**Hand-over after the visit: electric mini slide, 25 mm stroke**

The customer builds assembly and test machines for battery cells. It wants a small electric slide, supplied without a motor, to push and place parts. It replaces a failed slide whole, so units must interchange. With our other accounts I expect 1,200 a year. Works cost should stay under 150 euros.

**Work**
- Stroke 25 mm, out within 0.3 s, lying flat or upright.
- Payload 2 kg, its centre up to 30 mm ahead of the tool face. Push 20 N.
- Their calculation sheets allow 669 N across the slide and 2.1 N m in pitch.
- Repeats within 0.02 mm from one side. Up to 0.2 mm lost on reversal is acceptable.
- Homes against its own end stops at 10 mm/s.
- 20 million double strokes without regreasing.

**Room**
- Slides stand side by side: 28 mm wide, 42 mm high and 105 mm long at most, retracted, without motor. Mass under 250 g.

**Must fit**
- M3 fixings on a 17 mm square at tool face, top and underside, with 2 mm pins. Tool face and underside also take 5 mm centring sleeves.
- Their motor kit clamps on a 20.5 mm pilot with a vee groove, clocked by a 2 mm pin, and drives through a two-claw coupling of 10.4 mm. It turns at up to 4,000 rpm, gives at most 20 N mm, and a belt version pulls the shaft's end sideways with 30 N.
- An M3 port for sealing air, reachable at any position.

**Surroundings**
- Dry indoor hall, IP40. No brass or bronze anywhere.

**Our side**
We have turning, milling, grinding, sheet metal work and an assembly room. Outside firms supply castings, forgings, extrusions, plastic and rubber mouldings, sintered parts, coatings and bearing-trade goods.

# The design

**What the 25 mm stroke asks for**

1. **Thrust.** The slide itself will weigh about 0.1 kg. Upright, at 2 m/s², it needs 2.1 × (9.81 + 2) = 24.8 N. That is more than the 20 N push, so it sizes the drive.
2. **Overhang.** The payload's 20 N acts 30 mm ahead of the tool face, and the lever is longest at full stroke. The guide must therefore sit close to the front.

**Turning 20 N mm into thrust**

3. **Ball screw, 2 mm lead.**
   - At 90% efficiency, 24.8 N takes 24.8 × 2 / (2π × 0.9) = 8.8 N mm.
   - A plain screw at about 30% would take 26 N mm, more than the motor kit gives.
   - A 5 mm lead would take 22 N mm.
   - A 1 mm lead reaches only 67 mm/s at 4,000 rpm, or 0.37 s for the stroke.
   - A 2 mm lead gives 133 mm/s, and 25 / 133 + 0.133 / 2 = 0.25 s with the ramps.
4. **Rolled screw and single nut.** The customer accepts 0.2 mm of lost motion, so the cost aim rules out a ground screw and a preloaded nut. The 6 mm screw is rated 1,900 N.

**Guide above the screw**

5. **Stacked layout.** A 17 mm carriage beside a 14 mm rod makes 31 mm before any wall, and only 28 mm is free. With the guide on top, the slide is 25 mm wide and 36.5 mm high.
6. **Ball guide, size 7, long carriage.** A plain guide as long as the 21.8 mm carriage body, with 0.03 mm play, would let a load 80 mm away droop by 0.03 × 80 / 21.8 = 0.11 mm.
7. **The carriage is fixed and the rail travels.** The carriage's middle is 25.1 mm behind the retracted tool face and 51.6 mm behind it at the outer stop. The payload then gives 20 × 81.6 = 1.6 N m. A travelling carriage must still be on its rail at the outer stop, so its middle would lie 11.6 + 26.5 + 15.6 = 53.7 mm behind the tool face, a lever of 83.7 mm at every position.
8. **Carriage seat.** Pocket walls 1 mm high take the side load: 669 N on about 15 mm² is 45 MPa, and 6063-T6 yields at about 170. Four M2 screws of class 12.9 hold the carriage from below through a 3 mm web. At 0.5 N m each clamps with about 0.5 / (0.2 × 0.002) = 1,250 N.

**One bore for rod, piston and bearings**

9. **Rod and carrier.** A 13.94 mm stainless rod joins the yoke plate to a carrier that holds the ball nut. The free end of the screw runs inside the rod. The carrier ends in a 16 mm piston with an acetal glide ring in a 16.5 mm bore.
10. **Neck under the carriage.** The access holes for the carriage screws must cross the bore. There it narrows to a 14.6 mm neck in which nothing bears, so the glide ring never crosses a hole. The neck's rear face is also the outer stop.
11. **Floating rod joint.** Guide and bore can't be perfectly in line. The M4 rod screw has a 4.5 mm hole, so the rod centres itself before the screw is tightened. Friction there also keeps the nut from turning: 20 N mm at a 4.8 mm mean radius needs about 28 N of clamping.
12. **Stops.** Full motor torque gives 20 × 2π × 0.9 / 2 = 57 N. Rubber rings on both sides of the piston take it. From contact to contact the piston travels 26.5 mm. Length tolerances take up to 0.5 mm of that: 0.1 on the housing, 0.15 on the retainer's place, 0.05 on the piston and 0.1 on each ring. The instructions allow up to 1.0 mm of back-off after homing. With only 25 mm of travel, both would come out of the stroke and could leave 23.5 mm.
13. **Air.** A groove extruded along the bore joins the M3 port to both sides of the piston. A notch in the table, open to the rear, keeps the port and a fitted hose free over the whole stroke.

**Holding the screw at the drive end**

14. **Two 625 bearings.** They cost less than a matched angular-contact pair. A shim chosen for each pair parts the outer rings, and the lock nut draws the inner rings together. I estimate 5 to 45 N of preload, still to be tested.
15. **Belt pull.** 30 N acts 13.95 mm behind the rear bearing's middle, and the bearings are 5 mm apart. The rear one carries 30 × 18.95 / 5 = 114 N. The pull bends the shaft with about 41 MPa at its thread root.
16. **Collar.** One turned piece holds the bearings, screws into the housing and forms the motor pilot, so one chucking keeps them concentric.

**Making it at 1,200 a year**

- **Housing, 6063-T6:** extruded, then bored and milled. The profile gives the slots and the air groove without machining. A die-cast housing would need a dearer tool and still the same boring. In steel it would add about 120 g and break the mass limit.
- **Table, 6063-T6:** milled from extruded bar. **Yoke plate, 6061-T6:** milled from flat bar. Both are anodised.
- **Rod, plug, carrier, retainer:** stainless, turned. The rod is also ground.
- **Collar and claw hub, 6061-T6:** turned. The hub is then milled for claws and slit.
- **Rod bush:** turned acetal, since its wiper groove is an undercut. It also avoids bronze.
- **Front cover, PA6-GF30, and split glide ring, acetal:** injection moulded.
- **Wiper, buffers, caps and plugs:** pressed in NBR.
- **Bought:** screw and nut, guide, bearings, shim, lock nut, pins, filter plug, screws. There are no cables.

**Assembly and service**

1. Screw the carriage, on its keeper, into the empty housing.
2. Gauge the bearings, choose the shim, and close both in the collar with the retainer.
3. Build nut, carrier, ring, buffers and plugged rod on the screw. Add bearings, lock nut and hub. A 1.5 mm key reaches the hub's clamp screw through the collar.
4. Slide this cartridge in from the rear, screw the collar home and press in the key pin.
5. Fit bush, wiper, cover and filter plug.
6. Press the dowels into the table, screw on the rail and run it into the carriage from behind.
7. Screw on the yoke plate, run the stroke, then tighten the rod screw.
8. Fit caps and access plugs.

The drive comes out as one cartridge once the rod screw and the collar are undone. The carriage screws can be reached only after that.

**Check against the brief**

The model doesn't yet have the changes due before release: a wiper squeeze chosen by test, and closed openings around the guide, unless the customer accepts its own seals.

| Target | Verdict |
|---|---|
| Stroke 25 mm | Met: 26.5 − 0.5 − 1.0 = 25.0 mm with the worst length tolerances and the longest back-off allowed after homing |
| 0.3 s | Missed so far upright: 0.25 s by calculation, but only if the idle torque leaves enough for 2 m/s². At 15 N mm of it the motor can't lift 2 kg at all: 2.1 × 9.81 = 20.6 N takes 7.3 N mm, and 7.3 + 15 = 22.3. Lying flat to be tested: 1.5 N mm for 2 m/s², 0.8 to spin up and 15 idle make 17.3 of the motor's 20 |
| 2 kg, 30 mm ahead | To be tested with the guide: 1.6 N m at full stroke, against 2.1 N m |
| 20 N push; 2 kg upright | Missed so far: 7.1 and 9.6 N mm (with about 0.8 to spin up the screw and what turns with it) leave 12.9 and 10.4 N mm for idle torque, which I estimate at 5 to 15. At 15 both need more than the motor's 20, so before release wiper squeeze and grease must be chosen, by lifting 2 kg upright and pushing 20 N on 20 N mm, to keep every slide below 10.4 at 4,000 rpm; a lighter wiper may seal less well |
| 669 N; 2.1 N m | To be tested on the guide. The rail screws hold: 323 MPa even if one M2 took all 669 N, where class 8.8 yields at 640 |
| 0.02 mm; 0.2 mm | To be tested |
| Homing at 10 mm/s | To be tested; about 1.6 MPa on the rubber |
| 20 million double strokes | 1,000 km: no limit for the screw, (1,900 / 25)³ × 2 km. If the guide's 1,310 N is a 50 km rating, it may carry 1,310 / ∛20 = 483 N. What 1.6 N m amounts to must be worked out from its maker's moment rating, and a larger guide chosen if it is more. Guide, bearings, rubbing parts and grease to be tested |
| 28 × 42 × 105 mm | Met: 25 × 36.5 × 94.6 mm |
| 250 g | Met: 225 g |
| Fixings, motor kit, air port | Met: M3 on 17 mm and 2 mm pins on three faces, 5 mm seats on two, 20.5 mm pilot, 10.4 mm claws, M3 port in the notch. Vee and key pin must still be compared with the kit's drawing. The tool's screws go in from behind, with the slide run out |
| Units interchange | Not shown: the drawings need a tolerance from the underside's pins to the tool face, to be measured on several slides |
| 30 N belt pull | Shaft strength met: 41 MPa from the pull, tripled by the thread's notch, is 123 MPa, and about 80 MPa comes from the lock nut, 1.2 N m / (0.2 × 5 mm) on 15 mm². Beside that, even soft 100Cr6 endures about 250 MPa of rotating bending. Life of the rear bearing at 114 N to be tested |
| IP40 | Missed so far at the guide, which relies on its own seals: the gap under the table's skirts is 1.0 mm, the size of the test wire, and the notch, the table's unused M3 holes and, with the slide run out, the open channel in front of the housing let it in. Unless the customer accepts the guide's seals, the holes need plugs, the skirts a smaller gap, the channel a bellows at the front, and the air port a place clear of the table, so that the notch can go. A wall in the notch would hit the carriage. The bore is to be tested, with the motor kit on |
| No brass or bronze | Met in our pieces; bearing cages must be ordered to suit |
| 150 euros | Not costed: quotes and shop times must be added up before release. Rolled screw, single nut, standard bearings and extruded bars serve it |

**Open with the customer**
- The screw doesn't lock itself, so an upright slide needs a motor with a brake, or its load can sink when the power fails. We must ask whether the motor kit has one.
- The 1.0 mm test wire can reach the guide. We must ask whether the guide's own seals are enough for IP40.

**Trade-offs I accept**
- The wall between the underside's mounting holes and the bore is 0.55 mm at its thinnest.
- Only 0.35 mm is left between the collar's spanner holes and the root of its vee.
- Each bearing pair must be gauged for its shim.

design.py (build123d, millimetres) builds the pieces and their assembly, and ends with product, the parts list, where each made piece names the folder of its shop programs. Its other words: bodies: what moves as one, the first standing still; joins: how the copies of a body hold; joints: a tree, each at 0 in the pose drawn; flexible: thin and springy; stops: copies that meet at the end of a range; couples: gears, screws, belts and cables; order: each copy with the way it comes from, and how far; show: about six seconds of the product at work; stands: false if it is held, hung or bolted down; mounted: what a wall, door or bench holds; carries: the load of its use; yearly: how many are made in a year; spec: the ratings, loads, sizes and flows of such a product; tools: tool points with their payload; unit: two parts of one bought reducer or screw. Part 1 of 2:

FILE: design.py
"""Electric mini slide, size 25: ball screw 6 x 2, ball guide 7, stroke 25, sold without a motor.

Y runs along the screw from the yoke's face to the drive end. Turned pieces are built along their own Z.
"""
from math import cos, radians, sin, sqrt, tan

from build123d import *


# ---- Axis
STROKE = 25
RESERVE = 1.5  # 0.5 for length tolerances, 1 for the back-off after homing
TRAVEL = STROKE + RESERVE  # from stop to stop
LEAD = 2
AXIS_Z = 12.5  # screw axis above the mounting face
LENGTH = 80.1  # yoke face to housing rear, retracted
PATTERN = 17  # square of the mounting holes on yoke, table and housing
LEAD_IN = 0.3
EDGE = 0.15  # broken edge
SLIP = 0.04  # off the shaft, for pilots
POINT_ANGLE = 118
M2, M3, M4 = 2, 3, 4
PITCH = {1.6: 0.35, M2: 0.4, M3: 0.5, M4: 0.7}  # ISO 261 coarse threads
TAP_LEAD = 1.5 * PITCH[M3]  # the tap goes this far past the tip of the user's longest screw
SEAT_D, SEAT_DEPTH = 5, 1.3  # H7, for 5 mm centring sleeves
PIN_D, PIN_DEPTH = 2, 3.5  # H7, for ISO 2338 centring pins

# ---- Yoke plate; heights from the screw axis
SLIDE_W = 24
YOKE_T = 6
YOKE_BOTTOM, YOKE_TOP = -12, 23.7
YOKE_CORNER = 0.6
FLANK_Z, FLANK_R = 17.9, 25  # the flanks of yoke and table curve in from here
TOOL_HOLE_D = 3.4  # ISO 273, M3
TOOL_HEAD_D, TOOL_HEAD_DEPTH = 6, 3.2  # from behind, for ISO 4762 M3 heads
GREASE_HOLE_D, GREASE_HOLE_Z = 2.5, 13  # a needle reaches the carriage through it
YOKE_SCREW_SPAN, YOKE_SCREW_Z = 11, 20.4
YOKE_SCREW_BORE = (3.4, 6, 2.6)  # ISO 273 hole, counterbore, its depth
ROD_SCREW_BORE = (4.5, 8, 3.3)
ROD_RECESS_D, ROD_RECESS_DEPTH = 17.5, 0.4  # the rod finds its own centre in it
TOOL_HOLES = [(i * PATTERN / 2, k * PATTERN / 2) for i, k in ((-1, -1), (1, -1), (1, 1), (-1, 1))]
YOKE_PINS = [(0, k * PATTERN / 2) for k in (-1, 1)]
YOKE_SCREWS = [(i * YOKE_SCREW_SPAN / 2, YOKE_SCREW_Z) for i in (-1, 1)]
DOWEL_SPAN, DOWEL_L, DOWEL_OUT, DOWEL_CHAMFER = 19, 6, 2, 0.2  # two ISO 2338 pins locate the yoke on the table
DOWEL_PLAY, DOWEL_ROOM = 0.02, 0.6  # m6 in H7 in the table, with play in the yoke; the holes' depth beyond the pin
DOWELS = [(i * DOWEL_SPAN / 2, YOKE_SCREW_Z) for i in (-1, 1)]

# ---- Table; lengths from its front face, depths from its top
TABLE_TOP = 24  # above the screw axis
TABLE_L, TABLE_H = 70.5, 10.5
ZONE_L, ZONE_STEP = 33.5, 0.3  # the raised loading zone
ZONE_CENTRE = 19
NOTCH_X, NOTCH_Y, NOTCH_ANGLE, NOTCH_R = -3.85, 43.8, 20, 4  # lays the vent open
CHANNEL_W, CHANNEL_L, CHANNEL_R, DECK = 19, 63.5, 3, 5.5  # covers the guide
ZONE_DECK = 6.1  # thicker under the loading zone, where it holds the load threads
GROOVE_W, GROOVE_R = 7.04, 1.6  # rail seat
LOAD_THREAD = 4.5 + TAP_LEAD  # M3 for 4.5 of screw; it runs out inside the deck, so that a longer screw jams above the carriage
LOAD_CORE = ZONE_DECK + EDGE  # its core hole goes through the deck
YOKE_THREAD = 7.5
LUG_HOLE_Y, LUG_HOLE_Z = (4.2, 4.2 + STROKE), -8  # M3 for the switch lug and 3 of screw, in both skirts
LOAD_HOLES = [(x, ZONE_CENTRE + y) for x, y in TOOL_HOLES]
TABLE_PINS = [(i * PATTERN / 2, ZONE_CENTRE) for i in (-1, 1)]

# ---- Ball guide, miniature size 7 with a long carriage
GUIDE_H = 8
RAIL_W, RAIL_H, RAIL_L, RAIL_START = 7, 4.7, 61, 1
RAIL_BORE = (2.4, 4.2, 2.3)
RAIL_PITCH, RAIL_FIRST = 15, 6
RAIL_HOLES = [(0, RAIL_FIRST + n * RAIL_PITCH) for n in range(4)]
TRACK_R, TRACK_DEPTH, TRACK_Z = 0.8, 0.6, 5  # ball rows, above the carriage's seat
GUIDE_PLAY = 0.03
CARRIAGE_W, CARRIAGE_H, CARRIAGE_L = 17, 6.5, 21.8
CARRIAGE_Y = 25.1  # its middle behind the yoke's face
CARRIAGE_THREAD = 2.5
CARRIAGE_HOLES = [(i * 6, k * 6.5) for i, k in ((-1, -1), (1, -1), (1, 1), (-1, 1))]  # M2 on 12 x 13
END_CAP_L, END_SEAL_L, END_INSET, END_RELIEF, GREASE_PORT_D = 4.7, 0.8, 0.2, 0.6, 1.2

# ---- Housing; lengths from its front face, heights from the screw axis
HOUSING_W, HOUSING_L = 25, 68.5
HOUSING_Y = LENGTH - HOUSING_L
HOUSING_CORNER, SLOT_R, SLOT_EDGE_R = 0.9, 0.5, 0.4
SLOT_DEPTH = 1.5
SENSOR_SLOT, CLAMP_SLOT = (5.6, 10.3), (-8.9, -6.3)
ROOF_Z, LIP_X, LIP_RAMP = 12.2, 10.6, 0.5  # the roof lies between two lips
BORE_D = 16.5  # the glide ring runs in it, and no hole enters it
NECK_D, NECK_LAND = 14.6, 0.4  # clear of the rod, under the carriage; it ends this far behind the access holes
AIR_GROOVE_W, AIR_GROOVE_R, AIR_GROOVE_ANGLE = 1.6, 8.9, 135  # extruded along the bore, from the vent to both sides of the piston
RAMP, RAMP_L = 0.2, 0.6  # shallow lead-in where a seat's land is narrow
CARRIAGE_SEAT_Z, CARRIAGE_SEAT_W, CARRIAGE_SEAT_L = 11.2, 17.04, 21.9  # a pocket, whose walls place the carriage and take its side load
SEAT_CORNER_D, SEAT_CORNER_IN = 3, 1  # its corners are cut free
CAP_RECESS_Z, CAP_RECESS_L, CAP_RECESS_R = 11.6, 32, 3  # under the carriage's end caps
ACCESS_D, CARRIAGE_WEB, M2_CLEAR = 4, 3, 2.2  # the carriage's screws go in from below, class 12.9 at 0.5 N m
MOUNT_Y, MOUNT_THREAD, MOUNT_PIN_DEPTH = 37, 6 + TAP_LEAD, 2.4  # M3 for 6 of screw, blind
VENT_X, VENT_Y, VENT_THREAD = -7.5, 45.4, 4.9  # M3, down to the air groove
VENT_FACE_D, VENT_FACE_DEPTH = 6.6, 0.1  # spot face for an M3 sealing-air fitting, 5.5 across flats
FLANGE_BORE_D = 22
COVER_SCREW_X, COVER_SCREW_Z, COVER_THREAD = 8.25, 9.5, 4.4
COLLAR_SEAT_D = 20  # H7
COLLAR_THREAD_D, COLLAR_PITCH, COLLAR_MINOR_D = 21, 0.75, 20.25
REAR_THREAD_L, REAR_RELIEF_W, REAR_RELIEF_D = 6.7, 1.3, 21.2
KEY_PIN_R, KEY_PIN_ANGLE, KEY_PIN_L, KEY_PIN_IN = 12, 30, 6, 3.5  # clocks the motor flange
KEY_PIN_AT = (-KEY_PIN_R * sin(radians(KEY_PIN_ANGLE)), KEY_PIN_R * cos(radians(KEY_PIN_ANGLE)))
COVER_SCREWS = [(i * COVER_SCREW_X, k * COVER_SCREW_Z) for i, k in ((-1, -1), (1, -1), (1, 1), (-1, 1))]
ACCESS_HOLES = [(x, CARRIAGE_Y - HOUSING_Y + y) for x, y in CARRIAGE_HOLES]
MOUNT_HOLES = [(x, MOUNT_Y + y) for x, y in TOOL_HOLES]
MOUNT_PINS = [(x, MOUNT_Y + y) for x, y in YOKE_PINS]
CARRIAGE_HEAD_Z = CARRIAGE_SEAT_Z - CARRIAGE_WEB
RAIL_SEAT = CARRIAGE_SEAT_Z + GUIDE_H - TABLE_TOP  # below the table's top

# ---- Front cover, rod bush and wiper
COVER_W, COVER_H, COVER_T, COVER_CORNER = 20.8, 23.2, 1.2, 2
COVER_HOLE_D = 21
COVER_CLEAR_D = 2.4  # ISO 273, M2
BUSH_NOSE_D, BUSH_NOSE_L = 20.7, 2
BUSH_FLANGE_D, BUSH_FLANGE_T = 21.9, 1.5
BUSH_L, BUSH_END_GAP = 4.5, 0.1  # it ends in front of the access holes
BUSH_D, BUSH_BORE_D = BORE_D + 0.09, 14.15  # pressing it in closes the bore by about 0.1
WIPER_GROOVE_D, WIPER_GROOVE_W, BUSH_MOUTH_D = 16.6, 1.3, 15.8
WIPER_D, WIPER_BORE_D, WIPER_NECK_D, WIPER_L = 16.7, 14.2, 15.8, 2.4
WIPER_LIP_D, WIPER_LIP_T, WIPER_HEEL_W = 13.6, 0.9, 1.5  # lip and heel as moulded, before they are squeezed

# ---- Rod, its plug and the nut carrier
ROD_D, ROD_BORE_D, ROD_L = 13.94, 10, 37.5  # ground
ROD_THREAD_D, ROD_PITCH, ROD_THREAD_L = 11, 1, 9
ROD_PILOT_D, ROD_PILOT_L = 11.2, 1.6
SPIGOT_L, SPIGOT_PILOT_L, SPIGOT_RELIEF_D, SPIGOT_RELIEF_W, SPIGOT_CHAMFER = 7, 1.2, 9.6, 1.6, 0.6
PLUG_FLANGE_T, PLUG_HOLE_D, PLUG_HOLE_DEPTH, PLUG_HOLE_R = 1, 1.5, 1.6, 3.7  # holes for a pin spanner
PISTON_D, PISTON_L = 16, 3.6  # the carrier's rear end, with the glide ring and both buffers
CARRIER_BORE_D, CARRIER_TAIL = 6.6, 0.7  # the tail centres the rear buffer
RING_GROOVE_D, RING_GROOVE_W = 14.6, 2.15
RING_D, RING_W, RING_GAP = 16.3, 1.9, 1.2
BUFFER_D, BUFFER_BORE_D, BUFFER_T, BUFFER_RELIEF = 15.8, 13.5, 1, 0.4  # as moulded, before it is stretched on

# ---- Ball screw 6 x 2 with internal returns
SCREW_D, SCREW_L = 6, 50  # from the bearing shoulder
BALL_TRACK_R, BALL_CIRCLE_D, TRACK_RUN_OUT = 0.62, 6.3, 1.5
SHOULDER_D, SHOULDER_L = 8, 2  # one with the screw, hardened and ground
JOURNAL_D, JOURNAL_L, JOURNAL_PITCH, JOURNAL_THREAD_L = 5, 12.8, 0.5, 3.6  # the thread runs out under the rear inner ring
STUB_D, STUB_KEY, STUB_KEY_DEPTH = 4, 2, 2.5  # an ISO 2936 key holds the screw while its lock nut is turned
NUT_D, NUT_L, NUT_BORE_D = 12, 13, 6.1
NUT_THREAD_D, NUT_PITCH, NUT_NOSE_L, NUT_THREAD_DEPTH, NUT_CORE_DEPTH = 10, 0.75, 5, 6.2, 7.4
RETURN_L, RETURN_W, RETURN_DEPTH, RETURN_FIRST, RETURN_STEP = 5, 2.8, 0.3, 3.5, 3
NUT_SLOT_W, NUT_SLOT_DEPTH = 1.5, 1  # for a pin spanner

# ---- Fixed bearing, collar and claw hub
# A shim parts the outer rings, and the lock nut draws the inner rings together: the pair is preloaded back to back.
# The shim is chosen for each pair, 0 to 0.01 thicker than its end play gauged under 5 N, which gives 5 to 45 N.
BEARING_D, BEARING_W = 16, 5  # ISO 15, 625
INNER_RING_D, SHIELD_BORE_D, SHIELD_D, SHIELD_SET = 8.5, 8.6, 13.4, 0.3
SHIM_D, SHIM_BORE_D, SHIM_T = 15.9, 13.5, 0.1
LOCK_NUT_AF, LOCK_NUT_T, LOCK_NUT_CHAMFER = 8, 2.5, 0.5  # thin nut M5 x 0.5, at 1.2 N m
RETAINER_D, RETAINER_PITCH, RETAINER_T, RETAINER_BORE_D = 17, 0.5, 2.5, 8.6  # clamps the outer rings in the collar
RETAINER_SET, RETAINER_RECESS = 0.2, 0.2  # behind the collar's nose; clear of the shield
RETAINER_HOLE_D, RETAINER_HOLE_R = 1.5, 5.8  # for a pin spanner
RETAINER_RELIEF_D, RETAINER_RELIEF_W = 17.1, 0.9  # of its thread in the collar
COLLAR_D, COLLAR_OUT, OPENING_D = 20.5, 5, 13  # pilot of the motor flange
COLLAR_THREAD_L, COLLAR_RELIEF_D, COLLAR_RELIEF_W, COLLAR_CHAMFER = 4.8, 19.9, 1.3, 0.5
VEE_START, VEE_W, VEE_DEPTH = 1.1, 2.8, 0.8  # the motor flange clamps in it
SPANNER_HOLE_D, SPANNER_HOLE_DEPTH, SPANNER_HOLE_R, BREATHER_D = 1.8, 2.5, 8.2, 1.2
KEY_HOLE_D = 2  # a 1.5 key reaches the hub's clamp screw through the collar
HUB_D, HUB_OUT, HUB_SLIT, HUB_HINGE = 10.8, 10, 0.5, 2  # the slit leaves a hinge beyond the bore
HUB_MOUTH = 0.8  # clears the journal, so that the hub backs the lock nut
CLAW_L, CLAW_D, CLAW_BORE_D, CLAW_ANGLE, CLAW_CHAMFER = 4.5, 10.4, 5.5, 48, 0.3
CLAMP_Z, CLAMP_OFFSET, CLAMP_SEAT, CLAMP_BORE = 2.2, 3.4, 1.5, (1.7, 3.2)  # M1.6 across the slit

# ---- Vent plug, hole caps and access plugs
VENT_HEAD_D, VENT_HEAD_T, VENT_STEM_L, VENT_SLOT = 4.3, 0.4, 3.5, (2.4, 0.6, 0.9)
VENT_PORE_D, VENT_PORE_DEPTH = 1.2, 2.2
CAP_D, CAP_T = 5.2, 1.2  # head of both, as moulded
CAP_STEM_D, CAP_STEM_L = 2.9, 2.5  # squeezed by the crests of the M3 thread
CAP_LIP, CAP_UNDERCUT = 1.8, 0.3  # one side of the head is cut back to a lip that a nail or blade gets under
ACCESS_STEM_D, ACCESS_STEM_L = 4.5, 1.8  # squeezed in the access hole

# ---- Screws: thread, length, head diameter, head height, then the drive's size
YOKE_SCREW = (M3, 10, 5.5, 2.4, 2.8)  # ISO 14580, T10
ROD_SCREW = (M4, 8, 7, 3.1, 3.95)  # ISO 14580, T20
COVER_SCREW = (M2, 5, 4, 1.6, 1.9)  # ISO 7045
RAIL_SCREW = (M2, 6, 3.8, 2, 1.5)  # ISO 4762
CARRIAGE_SCREW = (M2, 5, 3.8, 2, 1.5)  # ISO 4762
CLAMP_SCREW = (1.6, 5, 3, 1.6, 1.5)  # ISO 4762

# ---- The stack along the axis, retracted
PLUG_Y = YOKE_T - ROD_RECESS_DEPTH
ROD_Y = PLUG_Y + PLUG_FLANGE_T
CARRIER_Y = ROD_Y + ROD_L
STOP_Y = HOUSING_Y + max(y for _, y in ACCESS_HOLES) + ACCESS_D / 2 + NECK_LAND  # the neck's rear face is the outer stop
PISTON_Y = STOP_Y + TRAVEL + BUFFER_T
CARRIER_L = PISTON_Y + PISTON_L + CARRIER_TAIL - CARRIER_Y
NUT_Y = CARRIER_Y + CARRIER_L - NUT_L
RETAINER_Y = PISTON_Y + PISTON_L + BUFFER_T  # its front face is the inner stop
COLLAR_Y = RETAINER_Y - RETAINER_SET  # the nose seats on the housing's step
COLLAR_IN = LENGTH - COLLAR_Y
BEARING_Y = RETAINER_Y + RETAINER_T
SHOULDER_Y = BEARING_Y + SHIM_T / 2
LOCK_NUT_Y = SHOULDER_Y + 2 * BEARING_W
HUB_Y = LOCK_NUT_Y + LOCK_NUT_T
HUB_L = LENGTH + HUB_OUT - HUB_Y

DOWN = (Align.CENTER, Align.CENTER, Align.MAX)
UP = (Align.CENTER, Align.CENTER, Align.MIN)


def point_length(d):
    return d / 2 / tan(radians(POINT_ANGLE / 2))


def drilled_depth(d, thread):
    """The core hole goes one and a half pitches past the thread."""
    return thread + 1.5 * PITCH[d]


def flat_hole(d, depth):
    Cylinder(d / 2, depth, align=DOWN, mode=Mode.SUBTRACT)


def drilled_hole(d, depth):
    flat_hole(d, depth)
    with Locations((0, 0, -depth)):
        Cone(0, d / 2, point_length(d), align=DOWN, mode=Mode.SUBTRACT)


def tapped_hole(d, thread):
    flat_hole(d, thread)
    drilled_hole(d - PITCH[d], drilled_depth(d, thread))


def countersink(d, size):
    Cone(d / 2, d / 2 + size, size, align=DOWN, mode=Mode.SUBTRACT)


def half_section(points):
    """A turned outline from (diameter, z) corners."""
    with BuildSketch(Plane.XZ) as section:
        with BuildLine():
            Polyline([(d / 2, z) for d, z in points], close=True)
        make_face()
    return section.sketch


def slide_outline(bottom, top, corner=0):
    """The section that yoke and table share: upright flanks that curve in toward the top."""
    half = SLIDE_W / 2
    top_half = half - FLANK_R + sqrt(FLANK_R**2 - (top - FLANK_Z) ** 2)
    with BuildSketch() as outline:
        with BuildLine():
            Polyline((-half, FLANK_Z), (-half, bottom), (half, bottom), (half, FLANK_Z))
            RadiusArc((half, FLANK_Z), (top_half, top), -FLANK_R)
            Line((top_half, top), (-top_half, top))
            RadiusArc((-top_half, top), (-half, FLANK_Z), -FLANK_R)
        make_face()
        if corner:
            fillet(outline.vertices().group_by(Axis.Y)[0], corner)
    return outline.sketch


def housing_corners():
    """Corners of the extruded profile, anticlockwise: x, z, radius."""
    side, floor = HOUSING_W / 2, HOUSING_W / 2 - SLOT_DEPTH
    right = [(side, -AXIS_Z, HOUSING_CORNER)]
    for low, high in (CLAMP_SLOT, SENSOR_SLOT):
        right += [(side, low, SLOT_EDGE_R), (floor, low, SLOT_R), (floor, high, SLOT_R), (side, high, SLOT_EDGE_R)]
    right += [(side, AXIS_Z, HOUSING_CORNER), (LIP_X, AXIS_Z, SLOT_EDGE_R), (LIP_X - LIP_RAMP, ROOF_Z, SLOT_EDGE_R)]
    return right + [(-x, z, r) for x, z, r in reversed(right)]


def housing_outline():
    corners = housing_corners()
    with BuildSketch() as outline:
        Polygon(*[(x, z) for x, z, _ in corners], align=None)
        for x, z, r in corners:
            fillet(outline.vertices().sort_by_distance((x, z, 0))[0], r)
    return outline.sketch


def air_groove():
    with BuildSketch() as groove:
        with PolarLocations(AIR_GROOVE_R / 2, 1, AIR_GROOVE_ANGLE):
            SlotCenterToCenter(AIR_GROOVE_R, AIR_GROOVE_W)
    return groove.sketch


def seat_corners():
    """Centres of the cuts that free the corners of the carriage's seat."""
    x, y = CARRIAGE_SEAT_W / 2 - SEAT_CORNER_IN, CARRIAGE_SEAT_L / 2 - SEAT_CORNER_IN
    return [(i * x, CARRIAGE_Y - HOUSING_Y + k * y) for i, k in ((-1, -1), (1, -1), (1, 1), (-1, 1))]


def notch_corners(over):
    """The table's notch, drawn on past the flank and the rear face."""
    slope = tan(radians(NOTCH_ANGLE))
    return [(-SLIDE_W / 2 - over, NOTCH_Y - over * slope), (NOTCH_X, NOTCH_Y + (NOTCH_X + SLIDE_W / 2) * slope), (NOTCH_X, TABLE_L + over)]


def spigot(z, way):
    """Outline of the threaded spigot that enters the rod, from its shoulder at z to its tip."""
    pilot, neck = z + way * SPIGOT_PILOT_L, z + way * (SPIGOT_PILOT_L + SPIGOT_RELIEF_W)
    tip = z + way * SPIGOT_L
    return [(ROD_PILOT_D - SLIP, z), (ROD_PILOT_D - SLIP, pilot), (SPIGOT_RELIEF_D, pilot), (SPIGOT_RELIEF_D, neck), (ROD_THREAD_D, neck),
            (ROD_THREAD_D, tip - way * SPIGOT_CHAMFER), (ROD_THREAD_D - 2 * SPIGOT_CHAMFER, tip)]


def make_housing():
    """Origin on the screw axis in the front face."""
    neck, stop, step = BUSH_L + BUSH_END_GAP, STOP_Y - HOUSING_Y, COLLAR_Y - HOUSING_Y
    thread = HOUSING_L - REAR_THREAD_L
    bore = [(0, 0), (FLANGE_BORE_D, 0), (FLANGE_BORE_D, BUSH_FLANGE_T), (BORE_D + 2 * LEAD_IN, BUSH_FLANGE_T), (BORE_D, BUSH_FLANGE_T + LEAD_IN),
            (BORE_D, neck), (NECK_D, neck), (NECK_D, stop), (BORE_D, stop),
            (BORE_D, step - RAMP_L), (BORE_D + 2 * RAMP, step), (COLLAR_SEAT_D, step), (COLLAR_SEAT_D, thread - REAR_RELIEF_W),
            (REAR_RELIEF_D, thread - REAR_RELIEF_W), (REAR_RELIEF_D, thread), (COLLAR_THREAD_D, thread), (COLLAR_THREAD_D, HOUSING_L - RAMP),
            (COLLAR_THREAD_D + 2 * RAMP, HOUSING_L), (0, HOUSING_L)]
    roof, underside = Plane.XY.offset(ROOF_Z), Plane((0, 0, -AXIS_Z), (1, 0, 0), (0, 0, -1))
    with BuildPart() as housing:
        extrude(Plane.XZ * housing_outline(), -HOUSING_L)
        extrude(Plane.XZ * air_groove(), -HOUSING_L, mode=Mode.SUBTRACT)
        revolve(Rot(-90, 0, 0) * half_section(bore), Axis.Y, mode=Mode.SUBTRACT)
        # recess under the end caps, and the carriage's seat
        with BuildSketch(roof):
            RectangleRounded(CARRIAGE_SEAT_W, 2 * CAP_RECESS_L, CAP_RECESS_R)
        extrude(amount=CAP_RECESS_Z - ROOF_Z, mode=Mode.SUBTRACT)
        with BuildSketch(roof):
            with Locations((0, CARRIAGE_Y - HOUSING_Y)):
                Rectangle(CARRIAGE_SEAT_W, CARRIAGE_SEAT_L)
            with Locations(seat_corners()):
                Circle(SEAT_CORNER_D / 2)
        extrude(amount=CARRIAGE_SEAT_Z - ROOF_Z, mode=Mode.SUBTRACT)
        # vent port
        with Locations((VENT_X, VENT_Y, ROOF_Z - VENT_FACE_DEPTH)):
            Cylinder(VENT_FACE_D / 2, VENT_THREAD, align=UP, mode=Mode.SUBTRACT)
            tapped_hole(M3, VENT_THREAD)
        # carriage screws and their access holes
        with Locations(underside), Locations([(x, -y) for x, y in ACCESS_HOLES]):
            flat_hole(ACCESS_D, AXIS_Z + CARRIAGE_HEAD_Z)
            flat_hole(M2_CLEAR, AXIS_Z + ROOF_Z)
        # mounting threads, centring seats and pin holes
        with Locations(underside):
            with Locations([(x, -y) for x, y in MOUNT_HOLES]):
                tapped_hole(M3, MOUNT_THREAD)
            with Locations([(x, -y) for x, y in MOUNT_HOLES + ACCESS_HOLES]):
                flat_hole(SEAT_D, SEAT_DEPTH)
                countersink(SEAT_D, LEAD_IN)
            with Locations([(x, -y) for x, y in MOUNT_PINS]):
                flat_hole(PIN_D, MOUNT_PIN_DEPTH)
                countersink(PIN_D, EDGE)
        # cover screws and key pin
        with Locations(Plane.XZ), Locations(COVER_SCREWS):
            tapped_hole(M2, COVER_THREAD)
        with Locations(Location((KEY_PIN_AT[0], HOUSING_L, KEY_PIN_AT[1]), (-90, 0, 0))):
            drilled_hole(PIN_D, KEY_PIN_IN)
    return housing.part


def make_table():
    """Origin in the middle of the top front edge."""
    underside = Plane.XY.offset(-TABLE_H)
    notch = notch_corners(NOTCH_R)
    with BuildPart() as table:
        extrude(Plane.XZ * Pos(0, -TABLE_TOP) * slide_outline(TABLE_TOP - TABLE_H, TABLE_TOP), -TABLE_L)
        # step behind the loading zone
        with Locations((0, ZONE_L, 0)):
            Box(SLIDE_W, TABLE_L, ZONE_STEP, align=(Align.CENTER, Align.MIN, Align.MAX), mode=Mode.SUBTRACT)
        # notch over the vent
        with BuildSketch() as cut:
            Polygon(*notch, (notch[0][0], notch[2][1]), align=None)
            fillet(cut.vertices().sort_by_distance((*notch[1], 0))[0], NOTCH_R)
        extrude(amount=-TABLE_H, mode=Mode.SUBTRACT)
        # channel and rail seat
        with BuildSketch(underside):
            RectangleRounded(CHANNEL_W, 2 * CHANNEL_L, CHANNEL_R)
        extrude(amount=TABLE_H - ZONE_DECK, mode=Mode.SUBTRACT)
        with BuildSketch(underside), Locations((0, (ZONE_L + CHANNEL_L) / 2)):
            RectangleRounded(CHANNEL_W, CHANNEL_L - ZONE_L, CHANNEL_R)
        extrude(amount=TABLE_H - DECK, mode=Mode.SUBTRACT)
        with BuildSketch(underside):
            RectangleRounded(GROOVE_W, 2 * CHANNEL_L, GROOVE_R)
        extrude(amount=TABLE_H + RAIL_SEAT, mode=Mode.SUBTRACT)
        # threads and pin holes
        with Locations(LOAD_HOLES):
            flat_hole(M3, LOAD_THREAD)
            flat_hole(M3 - PITCH[M3], LOAD_CORE)
        with Locations(TABLE_PINS):
            drilled_hole(PIN_D, PIN_DEPTH)
            countersink(PIN_D, EDGE)
        with Locations(RAIL_HOLES):
            flat_hole(M2, DECK)
        with Locations(Plane.XZ), Locations((0, -TABLE_TOP)):
            with Locations(YOKE_SCREWS):
                tapped_hole(M3, YOKE_THREAD)
            with Locations(DOWELS):
                drilled_hole(PIN_D, DOWEL_L - DOWEL_OUT + DOWEL_ROOM)
                countersink(PIN_D, LEAD_IN)
        with Locations([Location((0, y, LUG_HOLE_Z), (0, 90, 0)) for y in LUG_HOLE_Y]):
            Cylinder(M3 / 2, SLIDE_W, mode=Mode.SUBTRACT)
    return table.part


def make_yoke_plate():
    """Origin on the rod's axis in the tool face, which looks along +Z."""
    back = Plane((0, 0, -YOKE_T), (1, 0, 0), (0, 0, -1))
    with BuildPart() as yoke:
        extrude(slide_outline(YOKE_BOTTOM, YOKE_TOP, YOKE_CORNER), -YOKE_T)
        with Locations(TOOL_HOLES):
            CounterBoreHole(TOOL_HOLE_D / 2, SEAT_D / 2, SEAT_DEPTH)
        with Locations(YOKE_PINS):
            drilled_hole(PIN_D, PIN_DEPTH)
        with Locations((0, GREASE_HOLE_Z)):
            Hole(GREASE_HOLE_D / 2)
        for places, (hole, bore, depth) in ((YOKE_SCREWS, YOKE_SCREW_BORE), ([(0, 0)], ROD_SCREW_BORE)):
            with Locations(places):
                CounterBoreHole(hole / 2, bore / 2, depth)
        with Locations(back):
            flat_hole(ROD_RECESS_D, ROD_RECESS_DEPTH)
            with Locations(TOOL_HOLES):
                flat_hole(TOOL_HEAD_D, TOOL_HEAD_DEPTH)
            with Locations([(x, -z) for x, z in DOWELS]):
                drilled_hole(PIN_D + DOWEL_PLAY, DOWEL_OUT + DOWEL_ROOM)
                countersink(PIN_D + DOWEL_PLAY, LEAD_IN)
    return yoke.part


def make_front_cover():
    """Origin in the face that lies on the housing."""
    with BuildPart() as cover:
        with BuildSketch():
            RectangleRounded(COVER_W, COVER_H, COVER_CORNER)
            Circle(COVER_H / 2)
            Circle(COVER_HOLE_D / 2, mode=Mode.SUBTRACT)
            with Locations(COVER_SCREWS):
                Circle(COVER_CLEAR_D / 2, mode=Mode.SUBTRACT)
        extrude(amount=COVER_T)
    return cover.part


def make_rod_bush():
    """Origin in the flange's front face."""
    with BuildPart() as bush:
        revolve(half_section([
            (BUSH_MOUTH_D, -BUSH_NOSE_L), (BUSH_NOSE_D, -BUSH_NOSE_L), (BUSH_NOSE_D, 0), (BUSH_FLANGE_D, 0), (BUSH_FLANGE_D, BUSH_FLANGE_T),
            (BUSH_D, BUSH_FLANGE_T), (BUSH_D, BUSH_L - LEAD_IN), (BUSH_D - 2 * LEAD_IN, BUSH_L), (BUSH_BORE_D + 2 * LEAD_IN, BUSH_L),
            (BUSH_BORE_D, BUSH_L - LEAD_IN), (BUSH_BORE_D, 0), (WIPER_GROOVE_D, 0), (WIPER_GROOVE_D, -WIPER_GROOVE_W), (BUSH_MOUTH_D, -WIPER_GROOVE_W)]), Axis.Z)
    return bush.part


def make_wiper():
    """Origin in the heel's rear face; the lip is drawn into the rod, the heel into its groove."""
    with BuildPart() as wiper:
        revolve(half_section([
            (WIPER_BORE_D, 0), (WIPER_D, 0), (WIPER_D, -WIPER_HEEL_W), (WIPER_NECK_D, -WIPER_HEEL_W),
            (WIPER_LIP_D + 2 * WIPER_LIP_T, -WIPER_L), (WIPER_LIP_D, -WIPER_L), (WIPER_BORE_D, -WIPER_HEEL_W / 2)]), Axis.Z)
    return wiper.part


def make_rod():
    """Both ends are alike."""
    end = [(ROD_D, LEAD_IN), (ROD_D - 2 * EDGE, 0), (ROD_PILOT_D + 2 * RAMP, 0), (ROD_PILOT_D, LEAD_IN), (ROD_PILOT_D, ROD_PILOT_L),
           (ROD_THREAD_D, ROD_PILOT_L), (ROD_THREAD_D, ROD_THREAD_L), (ROD_BORE_D, ROD_THREAD_L)]
    with BuildPart() as rod:
        revolve(half_section(end + [(d, ROD_L - z) for d, z in reversed(end)]), Axis.Z)
    return rod.part


def make_rod_plug():
    """Origin in the face that bears on the yoke."""
    with BuildPart() as plug:
        revolve(half_section([(M4, 0), (ROD_D - 2 * LEAD_IN, 0), (ROD_D, LEAD_IN), (ROD_D, PLUG_FLANGE_T), *spigot(PLUG_FLANGE_T, 1),
                              (M4, PLUG_FLANGE_T + SPIGOT_L)]), Axis.Z)
        with Locations(Rot(180, 0, 0)), PolarLocations(PLUG_HOLE_R, 2):
            drilled_hole(PLUG_HOLE_D, PLUG_HOLE_DEPTH)
    return plug.part


def make_nut_carrier():
    """Origin in the shoulder that the rod is screwed against."""
    front, rear = PISTON_Y - CARRIER_Y, PISTON_Y + PISTON_L - CARRIER_Y
    floor, core = CARRIER_L - NUT_L, NUT_THREAD_D - NUT_PITCH
    with BuildPart() as carrier:
        revolve(half_section([
            *spigot(0, -1), (CARRIER_BORE_D, -SPIGOT_L), (CARRIER_BORE_D, floor - NUT_CORE_DEPTH), (core, floor - NUT_CORE_DEPTH),
            (core, floor - NUT_THREAD_DEPTH), (NUT_THREAD_D, floor - NUT_THREAD_DEPTH), (NUT_THREAD_D, floor), (NUT_D, floor),
            (NUT_D, CARRIER_L - LEAD_IN), (NUT_D + 2 * LEAD_IN, CARRIER_L), (ROD_D - 2 * EDGE, CARRIER_L), (ROD_D, CARRIER_L - EDGE), (ROD_D, rear),
            (PISTON_D - 2 * EDGE, rear), (PISTON_D, rear - EDGE), (PISTON_D, front + EDGE), (PISTON_D - 2 * EDGE, front), (ROD_D, front),
            (ROD_D, EDGE), (ROD_D - 2 * EDGE, 0)]), Axis.Z)
        with BuildSketch(Plane.XY.offset((front + rear) / 2)):
            Circle(BORE_D / 2)
            Circle(RING_GROOVE_D / 2, mode=Mode.SUBTRACT)
        extrude(amount=RING_GROOVE_W / 2, both=True, mode=Mode.SUBTRACT)
    return carrier.part


def make_glide_ring():
    """Split, so that it springs over the carrier and lets air pass."""
    with BuildPart() as ring:
        with BuildSketch():
            Circle(RING_D / 2)
            Circle(RING_GROOVE_D / 2, mode=Mode.SUBTRACT)
            Rectangle(RING_D, RING_GAP, align=(Align.MIN, Align.CENTER), mode=Mode.SUBTRACT)
        extrude(amount=RING_W)
    return ring.part


def make_buffer():
    """Origin in the face that lies on the carrier; the striking end is relieved, so that the rubber has room to spread."""
    with BuildPart() as buffer:
        with BuildSketch():
            Circle(BUFFER_D / 2)
            Circle(BUFFER_BORE_D / 2, mode=Mode.SUBTRACT)
        extrude(amount=BUFFER_T)
        chamfer(buffer.edges().group_by(Axis.Z)[-1].sort_by(SortBy.RADIUS)[0], BUFFER_RELIEF)
    return buffer.part


def make_retainer():
    """Origin in the face that the rear buffer meets; its rim alone bears on the outer ring."""
    with BuildPart() as retainer:
        revolve(half_section([
            (RETAINER_BORE_D, 0), (RETAINER_D - 2 * LEAD_IN, 0), (RETAINER_D, LEAD_IN), (RETAINER_D, RETAINER_T - LEAD_IN),
            (RETAINER_D - 2 * LEAD_IN, RETAINER_T), (SHIELD_D, RETAINER_T), (SHIELD_D - 2 * RETAINER_RECESS, RETAINER_T - RETAINER_RECESS),
            (RETAINER_BORE_D, RETAINER_T - RETAINER_RECESS)]), Axis.Z)
        with PolarLocations(RETAINER_HOLE_R, 2):
            Hole(RETAINER_HOLE_D / 2)
    return retainer.part


def collar_pilot():
    """Outline of the collar outside the housing, with its vee."""
    vee = COLLAR_IN + VEE_START
    root, rear = COLLAR_D - 2 * VEE_DEPTH, COLLAR_IN + COLLAR_OUT
    return [(COLLAR_D, COLLAR_IN), (COLLAR_D, vee), (root, vee + VEE_DEPTH), (root, vee + VEE_W - VEE_DEPTH), (COLLAR_D, vee + VEE_W),
            (COLLAR_D, rear - LEAD_IN), (COLLAR_D - 2 * LEAD_IN, rear)]


def make_collar():
    """The bearings' housing and the motor flange's pilot in one. Origin in the nose, which seats on the housing's step."""
    nose, rear, relief = COLLAR_SEAT_D - SLIP, COLLAR_IN + COLLAR_OUT, COLLAR_IN - COLLAR_RELIEF_W
    thread, mouth = relief - COLLAR_THREAD_L, BEARING_Y - COLLAR_Y
    seat, shoulder = mouth + RETAINER_RELIEF_W, mouth + 2 * BEARING_W + SHIM_T
    with BuildPart() as collar:
        revolve(half_section([
            (RETAINER_D + 2 * EDGE, 0), (nose - 2 * RAMP, 0), (nose, RAMP_L), (nose, thread),
            (COLLAR_THREAD_D, thread + COLLAR_CHAMFER), (COLLAR_THREAD_D, relief), (COLLAR_RELIEF_D, relief), (COLLAR_RELIEF_D, COLLAR_IN),
            *collar_pilot(), (OPENING_D + 2 * EDGE, rear), (OPENING_D, rear - EDGE), (OPENING_D, shoulder), (BEARING_D, shoulder),
            (BEARING_D, seat + LEAD_IN), (BEARING_D + 2 * RAMP, seat), (RETAINER_RELIEF_D, seat), (RETAINER_RELIEF_D, mouth),
            (RETAINER_D, mouth), (RETAINER_D, EDGE)]), Axis.Z)
        # in line with the hub's clamp screw
        with Locations(Location((0, -CLAMP_OFFSET, HUB_Y + CLAMP_Z - COLLAR_Y), (0, 90, 0))):
            Cylinder(KEY_HOLE_D / 2, COLLAR_D, align=UP, mode=Mode.SUBTRACT)
        with Locations((0, 0, rear)), PolarLocations(SPANNER_HOLE_R, 4):
            drilled_hole(SPANNER_HOLE_D, SPANNER_HOLE_DEPTH)
        with Locations(Pos(0, 0, COLLAR_IN + VEE_START + VEE_W / 2) * Rot(0, 0, -KEY_PIN_ANGLE) * Rot(90, 0, 0)):
            Cylinder(BREATHER_D / 2, COLLAR_D, align=UP, mode=Mode.SUBTRACT)
    return collar.part


def make_claw_hub():
    """Half of a jaw coupling. Origin in the face toward the bearings; the slit looks along -Y."""
    tip = HUB_L + CLAW_L
    with BuildPart() as hub:
        revolve(half_section([
            (STUB_D + 2 * HUB_MOUTH, 0), (HUB_D - 2 * LEAD_IN, 0), (HUB_D, LEAD_IN), (HUB_D, HUB_L - LEAD_IN), (CLAW_D, HUB_L),
            (CLAW_D, tip - EDGE), (CLAW_D - 2 * EDGE, tip), (CLAW_BORE_D + 2 * LEAD_IN, tip), (CLAW_BORE_D, tip - LEAD_IN), (CLAW_BORE_D, HUB_L),
            (STUB_D + 2 * LEAD_IN, HUB_L), (STUB_D, HUB_L - LEAD_IN), (STUB_D, HUB_MOUTH)]), Axis.Z)
        # gaps between the two claws
        with Locations((0, 0, HUB_L)), PolarLocations(0, 2, CLAW_ANGLE / 2):
            Cylinder(HUB_D, CLAW_L, 180 - CLAW_ANGLE, align=None, mode=Mode.SUBTRACT)
        # the claws' tips lead into the spider
        for way in (-1, 1):
            with BuildSketch(Plane.YZ.rotated((0, 0, way * CLAW_ANGLE / 2))), Locations((0, tip)):
                RegularPolygon(CLAW_CHAMFER, 4)
            extrude(amount=HUB_D, both=True, mode=Mode.SUBTRACT)
        # slit and clamp screw
        with Locations((0, HUB_D / 2 - HUB_HINGE)):
            Box(HUB_SLIT, HUB_D, HUB_L, align=(Align.CENTER, Align.MAX, Align.MIN), mode=Mode.SUBTRACT)
        with Locations(Location((HUB_D / 2, -CLAMP_OFFSET, CLAMP_Z), (0, 90, 0))):
            flat_hole(CLAMP_BORE[1], HUB_D / 2 - CLAMP_SEAT)
            flat_hole(CLAMP_BORE[0], HUB_D / 2)
            flat_hole(CLAMP_SCREW[0], HUB_D)
    return hub.part


def stopper(stem, length):
    """Origin in the face that lies on the seat's floor."""
    with BuildPart() as plug:
        revolve(half_section([(0, -CAP_T), (CAP_D, -CAP_T), (CAP_D, -LEAD_IN), (CAP_D - 2 * LEAD_IN, 0), (stem, 0), (stem, length - 2 * LEAD_IN),
                              (stem - 2 * LEAD_IN, length), (0, length)]), Axis.Z)
    return plug.part


def make_hole_cap():
    with BuildPart() as cap:
        add(stopper(CAP_STEM_D, CAP_STEM_L))
        with BuildSketch(Plane.XZ):
            Polygon((CAP_LIP - CAP_UNDERCUT, 0), (CAP_LIP, -CAP_T / 2), (CAP_LIP, -CAP_T), (CAP_D, -CAP_T), (CAP_D, 0), align=None)
        extrude(amount=CAP_D, both=True, mode=Mode.SUBTRACT)
    return cap.part


def make_access_plug():
    return stopper(ACCESS_STEM_D, ACCESS_STEM_L)


# ---- Bought parts

def make_ball_screw():
    """Right-hand track, rolled on a stepped blank; shoulder and journal ground. Origin in the face that bears on the inner ring."""
    end = HUB_Y + HUB_L - SHOULDER_Y
    with BuildPart() as turn:
        with BuildLine():
            Helix(LEAD, LEAD, BALL_CIRCLE_D / 2)
        with BuildSketch(Plane.XZ), Locations((BALL_CIRCLE_D / 2, 0)):
            Circle(BALL_TRACK_R)
        sweep(is_frenet=True)
    with BuildPart() as screw:
        revolve(half_section([
            (0, -SCREW_L), (SCREW_D - 2 * LEAD_IN, -SCREW_L), (SCREW_D, LEAD_IN - SCREW_L), (SCREW_D, -SHOULDER_L), (SHOULDER_D, -SHOULDER_L),
            (SHOULDER_D, 0), (JOURNAL_D, 0), (JOURNAL_D, JOURNAL_L - LEAD_IN), (JOURNAL_D - 2 * LEAD_IN, JOURNAL_L), (STUB_D, JOURNAL_L),
            (STUB_D, end - EDGE), (STUB_D - 2 * EDGE, end), (0, end)]), Axis.Z)
        with BuildSketch(Plane.XY.offset(end)):
            RegularPolygon(STUB_KEY / 2, 6, major_radius=False)
        extrude(amount=-STUB_KEY_DEPTH, mode=Mode.SUBTRACT)
        for n in range(int((SCREW_L - SHOULDER_L) / LEAD)):
            with Locations(Pos(0, 0, -SHOULDER_L - TRACK_RUN_OUT - (n + 1) * LEAD) * Rot(0, 0, 90)):
                add(turn.part, mode=Mode.SUBTRACT)
    return screw.part


def make_ball_nut():
    """Origin in the shoulder behind the threaded nose."""
    with BuildPart() as nut:
        revolve(half_section([
            (NUT_BORE_D, -NUT_NOSE_L), (NUT_THREAD_D - 2 * LEAD_IN, -NUT_NOSE_L), (NUT_THREAD_D, LEAD_IN - NUT_NOSE_L), (NUT_THREAD_D, 0),
            (NUT_D - SLIP - 2 * LEAD_IN, 0), (NUT_D - SLIP, LEAD_IN), (NUT_D - SLIP, NUT_L), (NUT_BORE_D, NUT_L)]), Axis.Z)
        # three ball returns
        for n in range(3):
            with BuildSketch(Plane.YZ.rotated((0, 0, 120 * n)).offset(NUT_D / 2)), Locations((0, RETURN_FIRST + n * RETURN_STEP)):
                SlotOverall(RETURN_L, RETURN_W, rotation=90)
            extrude(amount=-2 * RETURN_DEPTH, mode=Mode.SUBTRACT)
        with Locations((0, 0, NUT_L)), PolarLocations(NUT_D / 2, 2, 90):
            Box(2 * NUT_SLOT_W, NUT_SLOT_W, NUT_SLOT_DEPTH, align=DOWN, mode=Mode.SUBTRACT)
    return nut.part


def make_inner_ring():
    with BuildPart() as ring:
        Cylinder(INNER_RING_D / 2, BEARING_W, align=UP)
        Hole(JOURNAL_D / 2)
        chamfer(ring.edges().filter_by(GeomType.CIRCLE).group_by(SortBy.RADIUS)[0], LEAD_IN)
    return ring.part


def make_outer_ring():
    side = [(SHIELD_BORE_D, SHIELD_SET), (SHIELD_D, SHIELD_SET), (SHIELD_D, 0), (BEARING_D - 2 * LEAD_IN, 0), (BEARING_D, LEAD_IN)]
    with BuildPart() as ring:
        revolve(half_section(side + [(d, BEARING_W - z) for d, z in reversed(side)]), Axis.Z)
    return ring.part


def make_shim():
    with BuildPart() as shim:
        Cylinder(SHIM_D / 2, SHIM_T, align=UP)
        Hole(SHIM_BORE_D / 2)
    return shim.part


def make_lock_nut():
    with BuildPart() as nut:
        with BuildSketch():
            RegularPolygon(LOCK_NUT_AF / 2, 6, major_radius=False)
        extrude(amount=LOCK_NUT_T)
        corners = LOCK_NUT_AF / cos(radians(30))
        revolve(half_section([(JOURNAL_D, 0), (LOCK_NUT_AF - SLIP, 0), (corners + SLIP, LOCK_NUT_CHAMFER),
                              (corners + SLIP, LOCK_NUT_T - LOCK_NUT_CHAMFER), (LOCK_NUT_AF - SLIP, LOCK_NUT_T), (JOURNAL_D, LOCK_NUT_T)]), Axis.Z, mode=Mode.INTERSECT)
    return nut.part


def rail_section(play):
    """The rail with its two ball tracks, in heights above the carriage's seat."""
    with BuildSketch() as section:
        with Locations((0, GUIDE_H - RAIL_H / 2)):
            Rectangle(RAIL_W + 2 * play, RAIL_H + 2 * play)
        with Locations([(i * (RAIL_W / 2 + TRACK_R - TRACK_DEPTH), TRACK_Z) for i in (-1, 1)]):
            Circle(TRACK_R - play, mode=Mode.SUBTRACT)
    return section.sketch


def make_rail():
    """Origin under the table's front face, at the height of the carriage's seat."""
    hole, bore, depth = RAIL_BORE
    with BuildPart() as rail:
        extrude(Plane.XZ.offset(-RAIL_START) * rail_section(0), -RAIL_L)
        # lead-in for the carriage at both ends
        with BuildSketch() as plan:
            with Locations((0, RAIL_START + RAIL_L / 2)):
                Rectangle(RAIL_W, RAIL_L)
            chamfer(plan.vertices(), TRACK_DEPTH + EDGE)
        extrude(amount=GUIDE_H, mode=Mode.INTERSECT)
        # and for its seat in the table
        with BuildSketch(Plane.XZ), Locations([(i * RAIL_W / 2, GUIDE_H) for i in (-1, 1)]):
            RegularPolygon(LEAD_IN, 4)
        extrude(amount=-TABLE_L, mode=Mode.SUBTRACT)
        with Locations([Location((x, y, GUIDE_H - RAIL_H), (180, 0, 0)) for x, y in RAIL_HOLES]):
            CounterBoreHole(hole / 2, bore / 2, depth)
    return rail.part


def carriage_section(inset, relief):
    with BuildSketch() as section:
        with Locations((0, (CARRIAGE_H + relief) / 2)):
            RectangleRounded(CARRIAGE_W - 2 * inset, CARRIAGE_H - relief, EDGE)
        add(rail_section(GUIDE_PLAY), mode=Mode.SUBTRACT)
    return section.sketch


def make_carriage():
    """Origin in the middle of its mounting face."""
    with BuildPart() as carriage:
        extrude(Plane.XZ * carriage_section(0, 0), CARRIAGE_L / 2, both=True)
        with Locations(Rot(180, 0, 0)), Locations(CARRIAGE_HOLES):
            flat_hole(M2, CARRIAGE_THREAD)
    return carriage.part


def make_carriage_cap():
    """Turns the balls round, and carries the end seal and the grease port."""
    with BuildPart() as cap:
        extrude(Plane.XZ * carriage_section(END_INSET, END_RELIEF), END_CAP_L - END_SEAL_L)
        extrude(Plane.XZ.offset(END_CAP_L) * carriage_section(1.5 * END_INSET, END_RELIEF), -END_SEAL_L)
        with Locations(Plane.XZ.offset(END_CAP_L)), Locations((0, GREASE_HOLE_Z - CARRIAGE_SEAT_Z)):
            flat_hole(GREASE_PORT_D, END_CAP_L - END_SEAL_L)
    return cap.part


def make_vent_plug():
    """Porous, with a screwdriver slot. Origin under the head."""
    with BuildPart() as plug:
        Cylinder(VENT_HEAD_D / 2, VENT_HEAD_T, align=UP)
        Cylinder(M3 / 2, VENT_STEM_L, align=DOWN)
        with Locations((0, 0, VENT_HEAD_T)):
            Box(*VENT_SLOT, align=DOWN, mode=Mode.SUBTRACT)
        with Locations((0, 0, VENT_PORE_DEPTH - VENT_STEM_L)):
            flat_hole(VENT_PORE_D, VENT_PORE_DEPTH)
    return plug.part


def make_key_pin():
    """Slotted spring pin, as fitted."""
    with BuildPart() as pin:
        Cylinder(PIN_D / 2, KEY_PIN_L, align=UP)
        chamfer(pin.edges().filter_by(GeomType.CIRCLE), EDGE)
        Hole(0.3 * PIN_D)
        Box(EDGE, PIN_D, KEY_PIN_L, align=(Align.CENTER, Align.MIN, Align.MIN), mode=Mode.SUBTRACT)
    return pin.part


def make_dowel():
    with BuildPart() as dowel:
        Cylinder(PIN_D / 2, DOWEL_L, align=UP)
        chamfer(dowel.edges().filter_by(GeomType.CIRCLE), DOWEL_CHAMFER)
    return dowel.part


def screw_blank(d, length, head, height, edge):
    with BuildPart() as blank:
        Cylinder(head / 2, height, align=UP)
        fillet(blank.edges().sort_by(Axis.Z)[-1], edge)
        Cylinder(d / 2, length, align=DOWN)
        chamfer(blank.edges().sort_by(Axis.Z)[0], 0.12 * d)
    return blank.part


def six_lobes(across):
    """ISO 10664 socket, across its lobes."""
    with BuildSketch() as socket:
        with BuildLine():
            for n in range(6):
                points = [(r * across / 2 * cos(radians(60 * n + a)), r * across / 2 * sin(radians(60 * n + a)))
                          for r, a in ((0.87, -12), (1, 0), (0.87, 12), (0.72, 30), (0.87, 48))]
                ThreePointArc(points[:3])
                ThreePointArc(points[2:])
        make_face()
    return socket.sketch


def six_lobe_screw(d, length, head, height, across):
    with BuildPart() as screw:
        add(screw_blank(d, length, head, height, LEAD_IN))
        with BuildPart(mode=Mode.SUBTRACT):
            extrude(Plane.XY.offset(height) * six_lobes(across), -height)
            revolve(half_section([(0, height), (head, height), (head, 0.8 * height), (0, 0.25 * height)]), Axis.Z, mode=Mode.INTERSECT)
    return screw.part


def socket_screw(d, length, head, height, key):
    with BuildPart() as screw:
        add(screw_blank(d, length, head, height, EDGE))
        with BuildSketch(Plane.XY.offset(height)):
            RegularPolygon(key / 2, 6, major_radius=False)
        extrude(amount=-0.55 * height, mode=Mode.SUBTRACT)
    return screw.part


def make_yoke_screw():
    return six_lobe_screw(*YOKE_SCREW)


def make_rod_screw():
    return six_lobe_screw(*ROD_SCREW)


def make_cover_screw():
    d, length, head, height, cross = COVER_SCREW
    with BuildPart() as screw:
        add(screw_blank(d, length, head, height, 0.6 * height))
        for plane in (Plane.XZ, Plane.YZ):
            with BuildSketch(plane):
                Polygon((-cross / 6, 0.2 * height), (cross / 6, 0.2 * height), (cross / 2, height), (-cross / 2, height), align=None)
            extrude(amount=cross / 8, both=True, mode=Mode.SUBTRACT)
    return screw.part


def make_rail_screw():
    return socket_screw(*RAIL_SCREW)


def make_carriage_screw():
    return socket_screw(*CARRIAGE_SCREW)


def make_clamp_screw():
    return socket_screw(*CLAMP_SCREW)

def rearward(y, x=0, z=0):
    """On or beside the screw axis, with the piece's Z toward the drive end."""
    return Location((x, y, AXIS_Z + z), (-90, 0, 0))


def forward(y, x=0, z=0):
    """The same, with the piece's Z toward the tool."""
    return Location((x, y, AXIS_Z + z), (90, 0, 0))


if __name__ == "__main__":
    inner_ring, outer_ring, dowel = make_inner_ring(), make_outer_ring(), make_dowel()
    buffer, carriage_cap = make_buffer(), make_carriage_cap()
    hole_cap, access_plug = make_hole_cap(), make_access_plug()
    yoke_screw, cover_screw, rail_screw, carriage_screw = make_yoke_screw(), make_cover_screw(), make_rail_screw(), make_carriage_screw()
    seat_z = AXIS_Z + CARRIAGE_SEAT_Z
    carriage_ends = [Location((0, CARRIAGE_Y, seat_z), (0, 0, angle)) * Pos(0, -CARRIAGE_L / 2, 0) for angle in (0, 180)]
    assembly = Compound(children=[
        Location((0, HOUSING_Y, AXIS_Z)) * make_housing(),  # Housing-1
        Location((0, YOKE_T, AXIS_Z + TABLE_TOP)) * make_table(),  # Table-1
        forward(0) * make_yoke_plate(),  # Yoke plate-1
        forward(HOUSING_Y) * make_front_cover(),  # Front cover-1
        rearward(HOUSING_Y) * make_rod_bush(),  # Rod bush-1
        rearward(HOUSING_Y) * make_wiper(),  # Wiper-1
        rearward(ROD_Y) * make_rod(),  # Rod-1
        rearward(PLUG_Y) * make_rod_plug(),  # Rod plug-1
        rearward(CARRIER_Y) * make_nut_carrier(),  # Nut carrier-1
        rearward(PISTON_Y + (PISTON_L - RING_W) / 2) * make_glide_ring(),  # Glide ring-1
        *[place * buffer for place in (forward(PISTON_Y), rearward(PISTON_Y + PISTON_L))],  # Buffer
        rearward(SHOULDER_Y) * make_ball_screw(),  # Ball screw-1
        rearward(NUT_Y) * make_ball_nut(),  # Ball nut-1
        rearward(RETAINER_Y) * make_retainer(),  # Retainer-1
        *[rearward(SHOULDER_Y + n * BEARING_W) * inner_ring for n in range(2)],  # Bearing inner ring
        *[rearward(BEARING_Y + n * (BEARING_W + SHIM_T)) * outer_ring for n in range(2)],  # Bearing outer ring
        rearward(BEARING_Y + BEARING_W) * make_shim(),  # Preload shim-1
        rearward(LOCK_NUT_Y) * make_lock_nut(),  # Lock nut-1
        rearward(COLLAR_Y) * make_collar(),  # Collar-1
        rearward(HUB_Y) * make_claw_hub(),  # Claw hub-1
        Location((CLAMP_SEAT, HUB_Y + CLAMP_Z, AXIS_Z + CLAMP_OFFSET), (0, 90, 0)) * make_clamp_screw(),  # Clamp screw-1
        rearward(LENGTH - KEY_PIN_IN, *KEY_PIN_AT) * make_key_pin(),  # Key pin-1
        Location((0, YOKE_T, seat_z)) * make_rail(),  # Rail-1
        Location((0, CARRIAGE_Y, seat_z)) * make_carriage(),  # Carriage-1
        *[end * carriage_cap for end in carriage_ends],  # Carriage cap
        *[Location((x, YOKE_T + y, seat_z + GUIDE_H - RAIL_H + RAIL_BORE[2]), (180, 0, 0)) * rail_screw for x, y in RAIL_HOLES],  # Rail screw
        *[Location((x, HOUSING_Y + y, AXIS_Z + CARRIAGE_HEAD_Z), (180, 0, 0)) * carriage_screw for x, y in ACCESS_HOLES],  # Carriage screw
        *[forward(HOUSING_Y - COVER_T, x, z) * cover_screw for x, z in COVER_SCREWS],  # Cover screw
        *[forward(YOKE_SCREW_BORE[2], x, z) * yoke_screw for x, z in YOKE_SCREWS],  # Yoke screw
        *[rearward(YOKE_T - DOWEL_OUT, x, z) * dowel for x, z in DOWELS],  # Dowel
        forward(ROD_SCREW_BORE[2]) * Rot(0, 0, 90) * make_rod_screw(),  # Rod screw-1
        Location((VENT_X, HOUSING_Y + VENT_Y, AXIS_Z + ROOF_Z - VENT_FACE_DEPTH)) * make_vent_plug(),  # Vent plug-1
        *[Location((x, HOUSING_Y + y, SEAT_DEPTH)) * hole_cap for x, y in MOUNT_HOLES],  # Hole cap
        *[Location((x, HOUSING_Y + y, SEAT_DEPTH)) * access_plug for x, y in ACCESS_HOLES],  # Access plug
    ])


def copies(name, count):
    return [f"{name}-{n + 1}" for n in range(count)]


def thread(male, d, pitch, start, end):
    return {"male": male, "d": d, "pitch": pitch, "from": list(start), "to": list(end)}


def axial_thread(male, d, pitch, start, end):
    return thread(male, d, pitch, (0, 0, start), (0, 0, end))


def put(names, way, travel):
    return {"put": names if isinstance(names, list) else [names], "from": way, "travel": travel}


FRONT, REAR, ABOVE, BELOW, SIDE = [0, -1, 0], [0, 1, 0], [0, 0, 1], [0, 0, -1], [1, 0, 0]
ANODISED = "#c9cacc anodised aluminium"
BALL_SCREW = "ball screw 6 x 2, rolled, with integral bearing shoulder and single nut, 1900 N dynamic"
BALL_GUIDE = "miniature linear ball guide size 7, long carriage, 1310 N dynamic"
SPIGOT_NECK = SPIGOT_PILOT_L + SPIGOT_RELIEF_W
TURNS = TRAVEL / LEAD
GUIDE_FORCE, GUIDE_MOMENT = 669, 2100  # N and N mm, about the middle of the carriage

# The axis is sold bare: it has no motor, brake, sensor, board or cable, and so no supply rail.
# The ball screw doesn't lock itself: mounted upright, it needs a motor with a brake.
product = {
    "name": "Electric mini slide, size 25, stroke 25",
    "yearly": 1200,
    "pieces": {
        "Housing": {"folder": "housing", "material": "aluminium 6063-T6", "finish": ANODISED,
                    "threads": [thread(False, COLLAR_THREAD_D, COLLAR_PITCH, (0, HOUSING_L, 0), (0, HOUSING_L - REAR_THREAD_L, 0))]},
        "Table": {"folder": "table", "material": "aluminium 6063-T6", "finish": ANODISED},
        "Yoke plate": {"folder": "yoke_plate", "material": "aluminium 6061-T6", "finish": ANODISED},
        "Front cover": {"folder": "front_cover", "material": "PA6-GF30", "finish": "#85878a plastic"},
        "Rod bush": {"folder": "rod_bush", "material": "acetal (POM)", "finish": "black plastic"},
        "Wiper": {"folder": "wiper", "material": "rubber NBR", "finish": "black rubber"},
        "Rod": {"folder": "rod", "material": "stainless steel 304", "finish": "stainless steel",
                "threads": [axial_thread(False, ROD_THREAD_D, ROD_PITCH, ROD_PILOT_L, ROD_THREAD_L),
                            axial_thread(False, ROD_THREAD_D, ROD_PITCH, ROD_L - ROD_PILOT_L, ROD_L - ROD_THREAD_L)]},
        "Rod plug": {"folder": "rod_plug", "material": "stainless steel 303", "finish": "stainless steel",
                     "threads": [axial_thread(True, ROD_THREAD_D, ROD_PITCH, PLUG_FLANGE_T + SPIGOT_NECK, PLUG_FLANGE_T + SPIGOT_L)]},
        "Nut carrier": {"folder": "nut_carrier", "material": "stainless steel 303", "finish": "stainless steel",
                        "threads": [axial_thread(True, ROD_THREAD_D, ROD_PITCH, -SPIGOT_NECK, -SPIGOT_L)]},
        "Glide ring": {"folder": "glide_ring", "material": "acetal (POM)", "finish": "#e8e2c8 plastic", "flexible": True},
        "Buffer": {"folder": "buffer", "material": "rubber NBR", "finish": "black rubber"},
        "Retainer": {"folder": "retainer", "material": "stainless steel 303", "finish": "stainless steel",
                     "threads": [axial_thread(True, RETAINER_D, RETAINER_PITCH, 0, RETAINER_T)]},
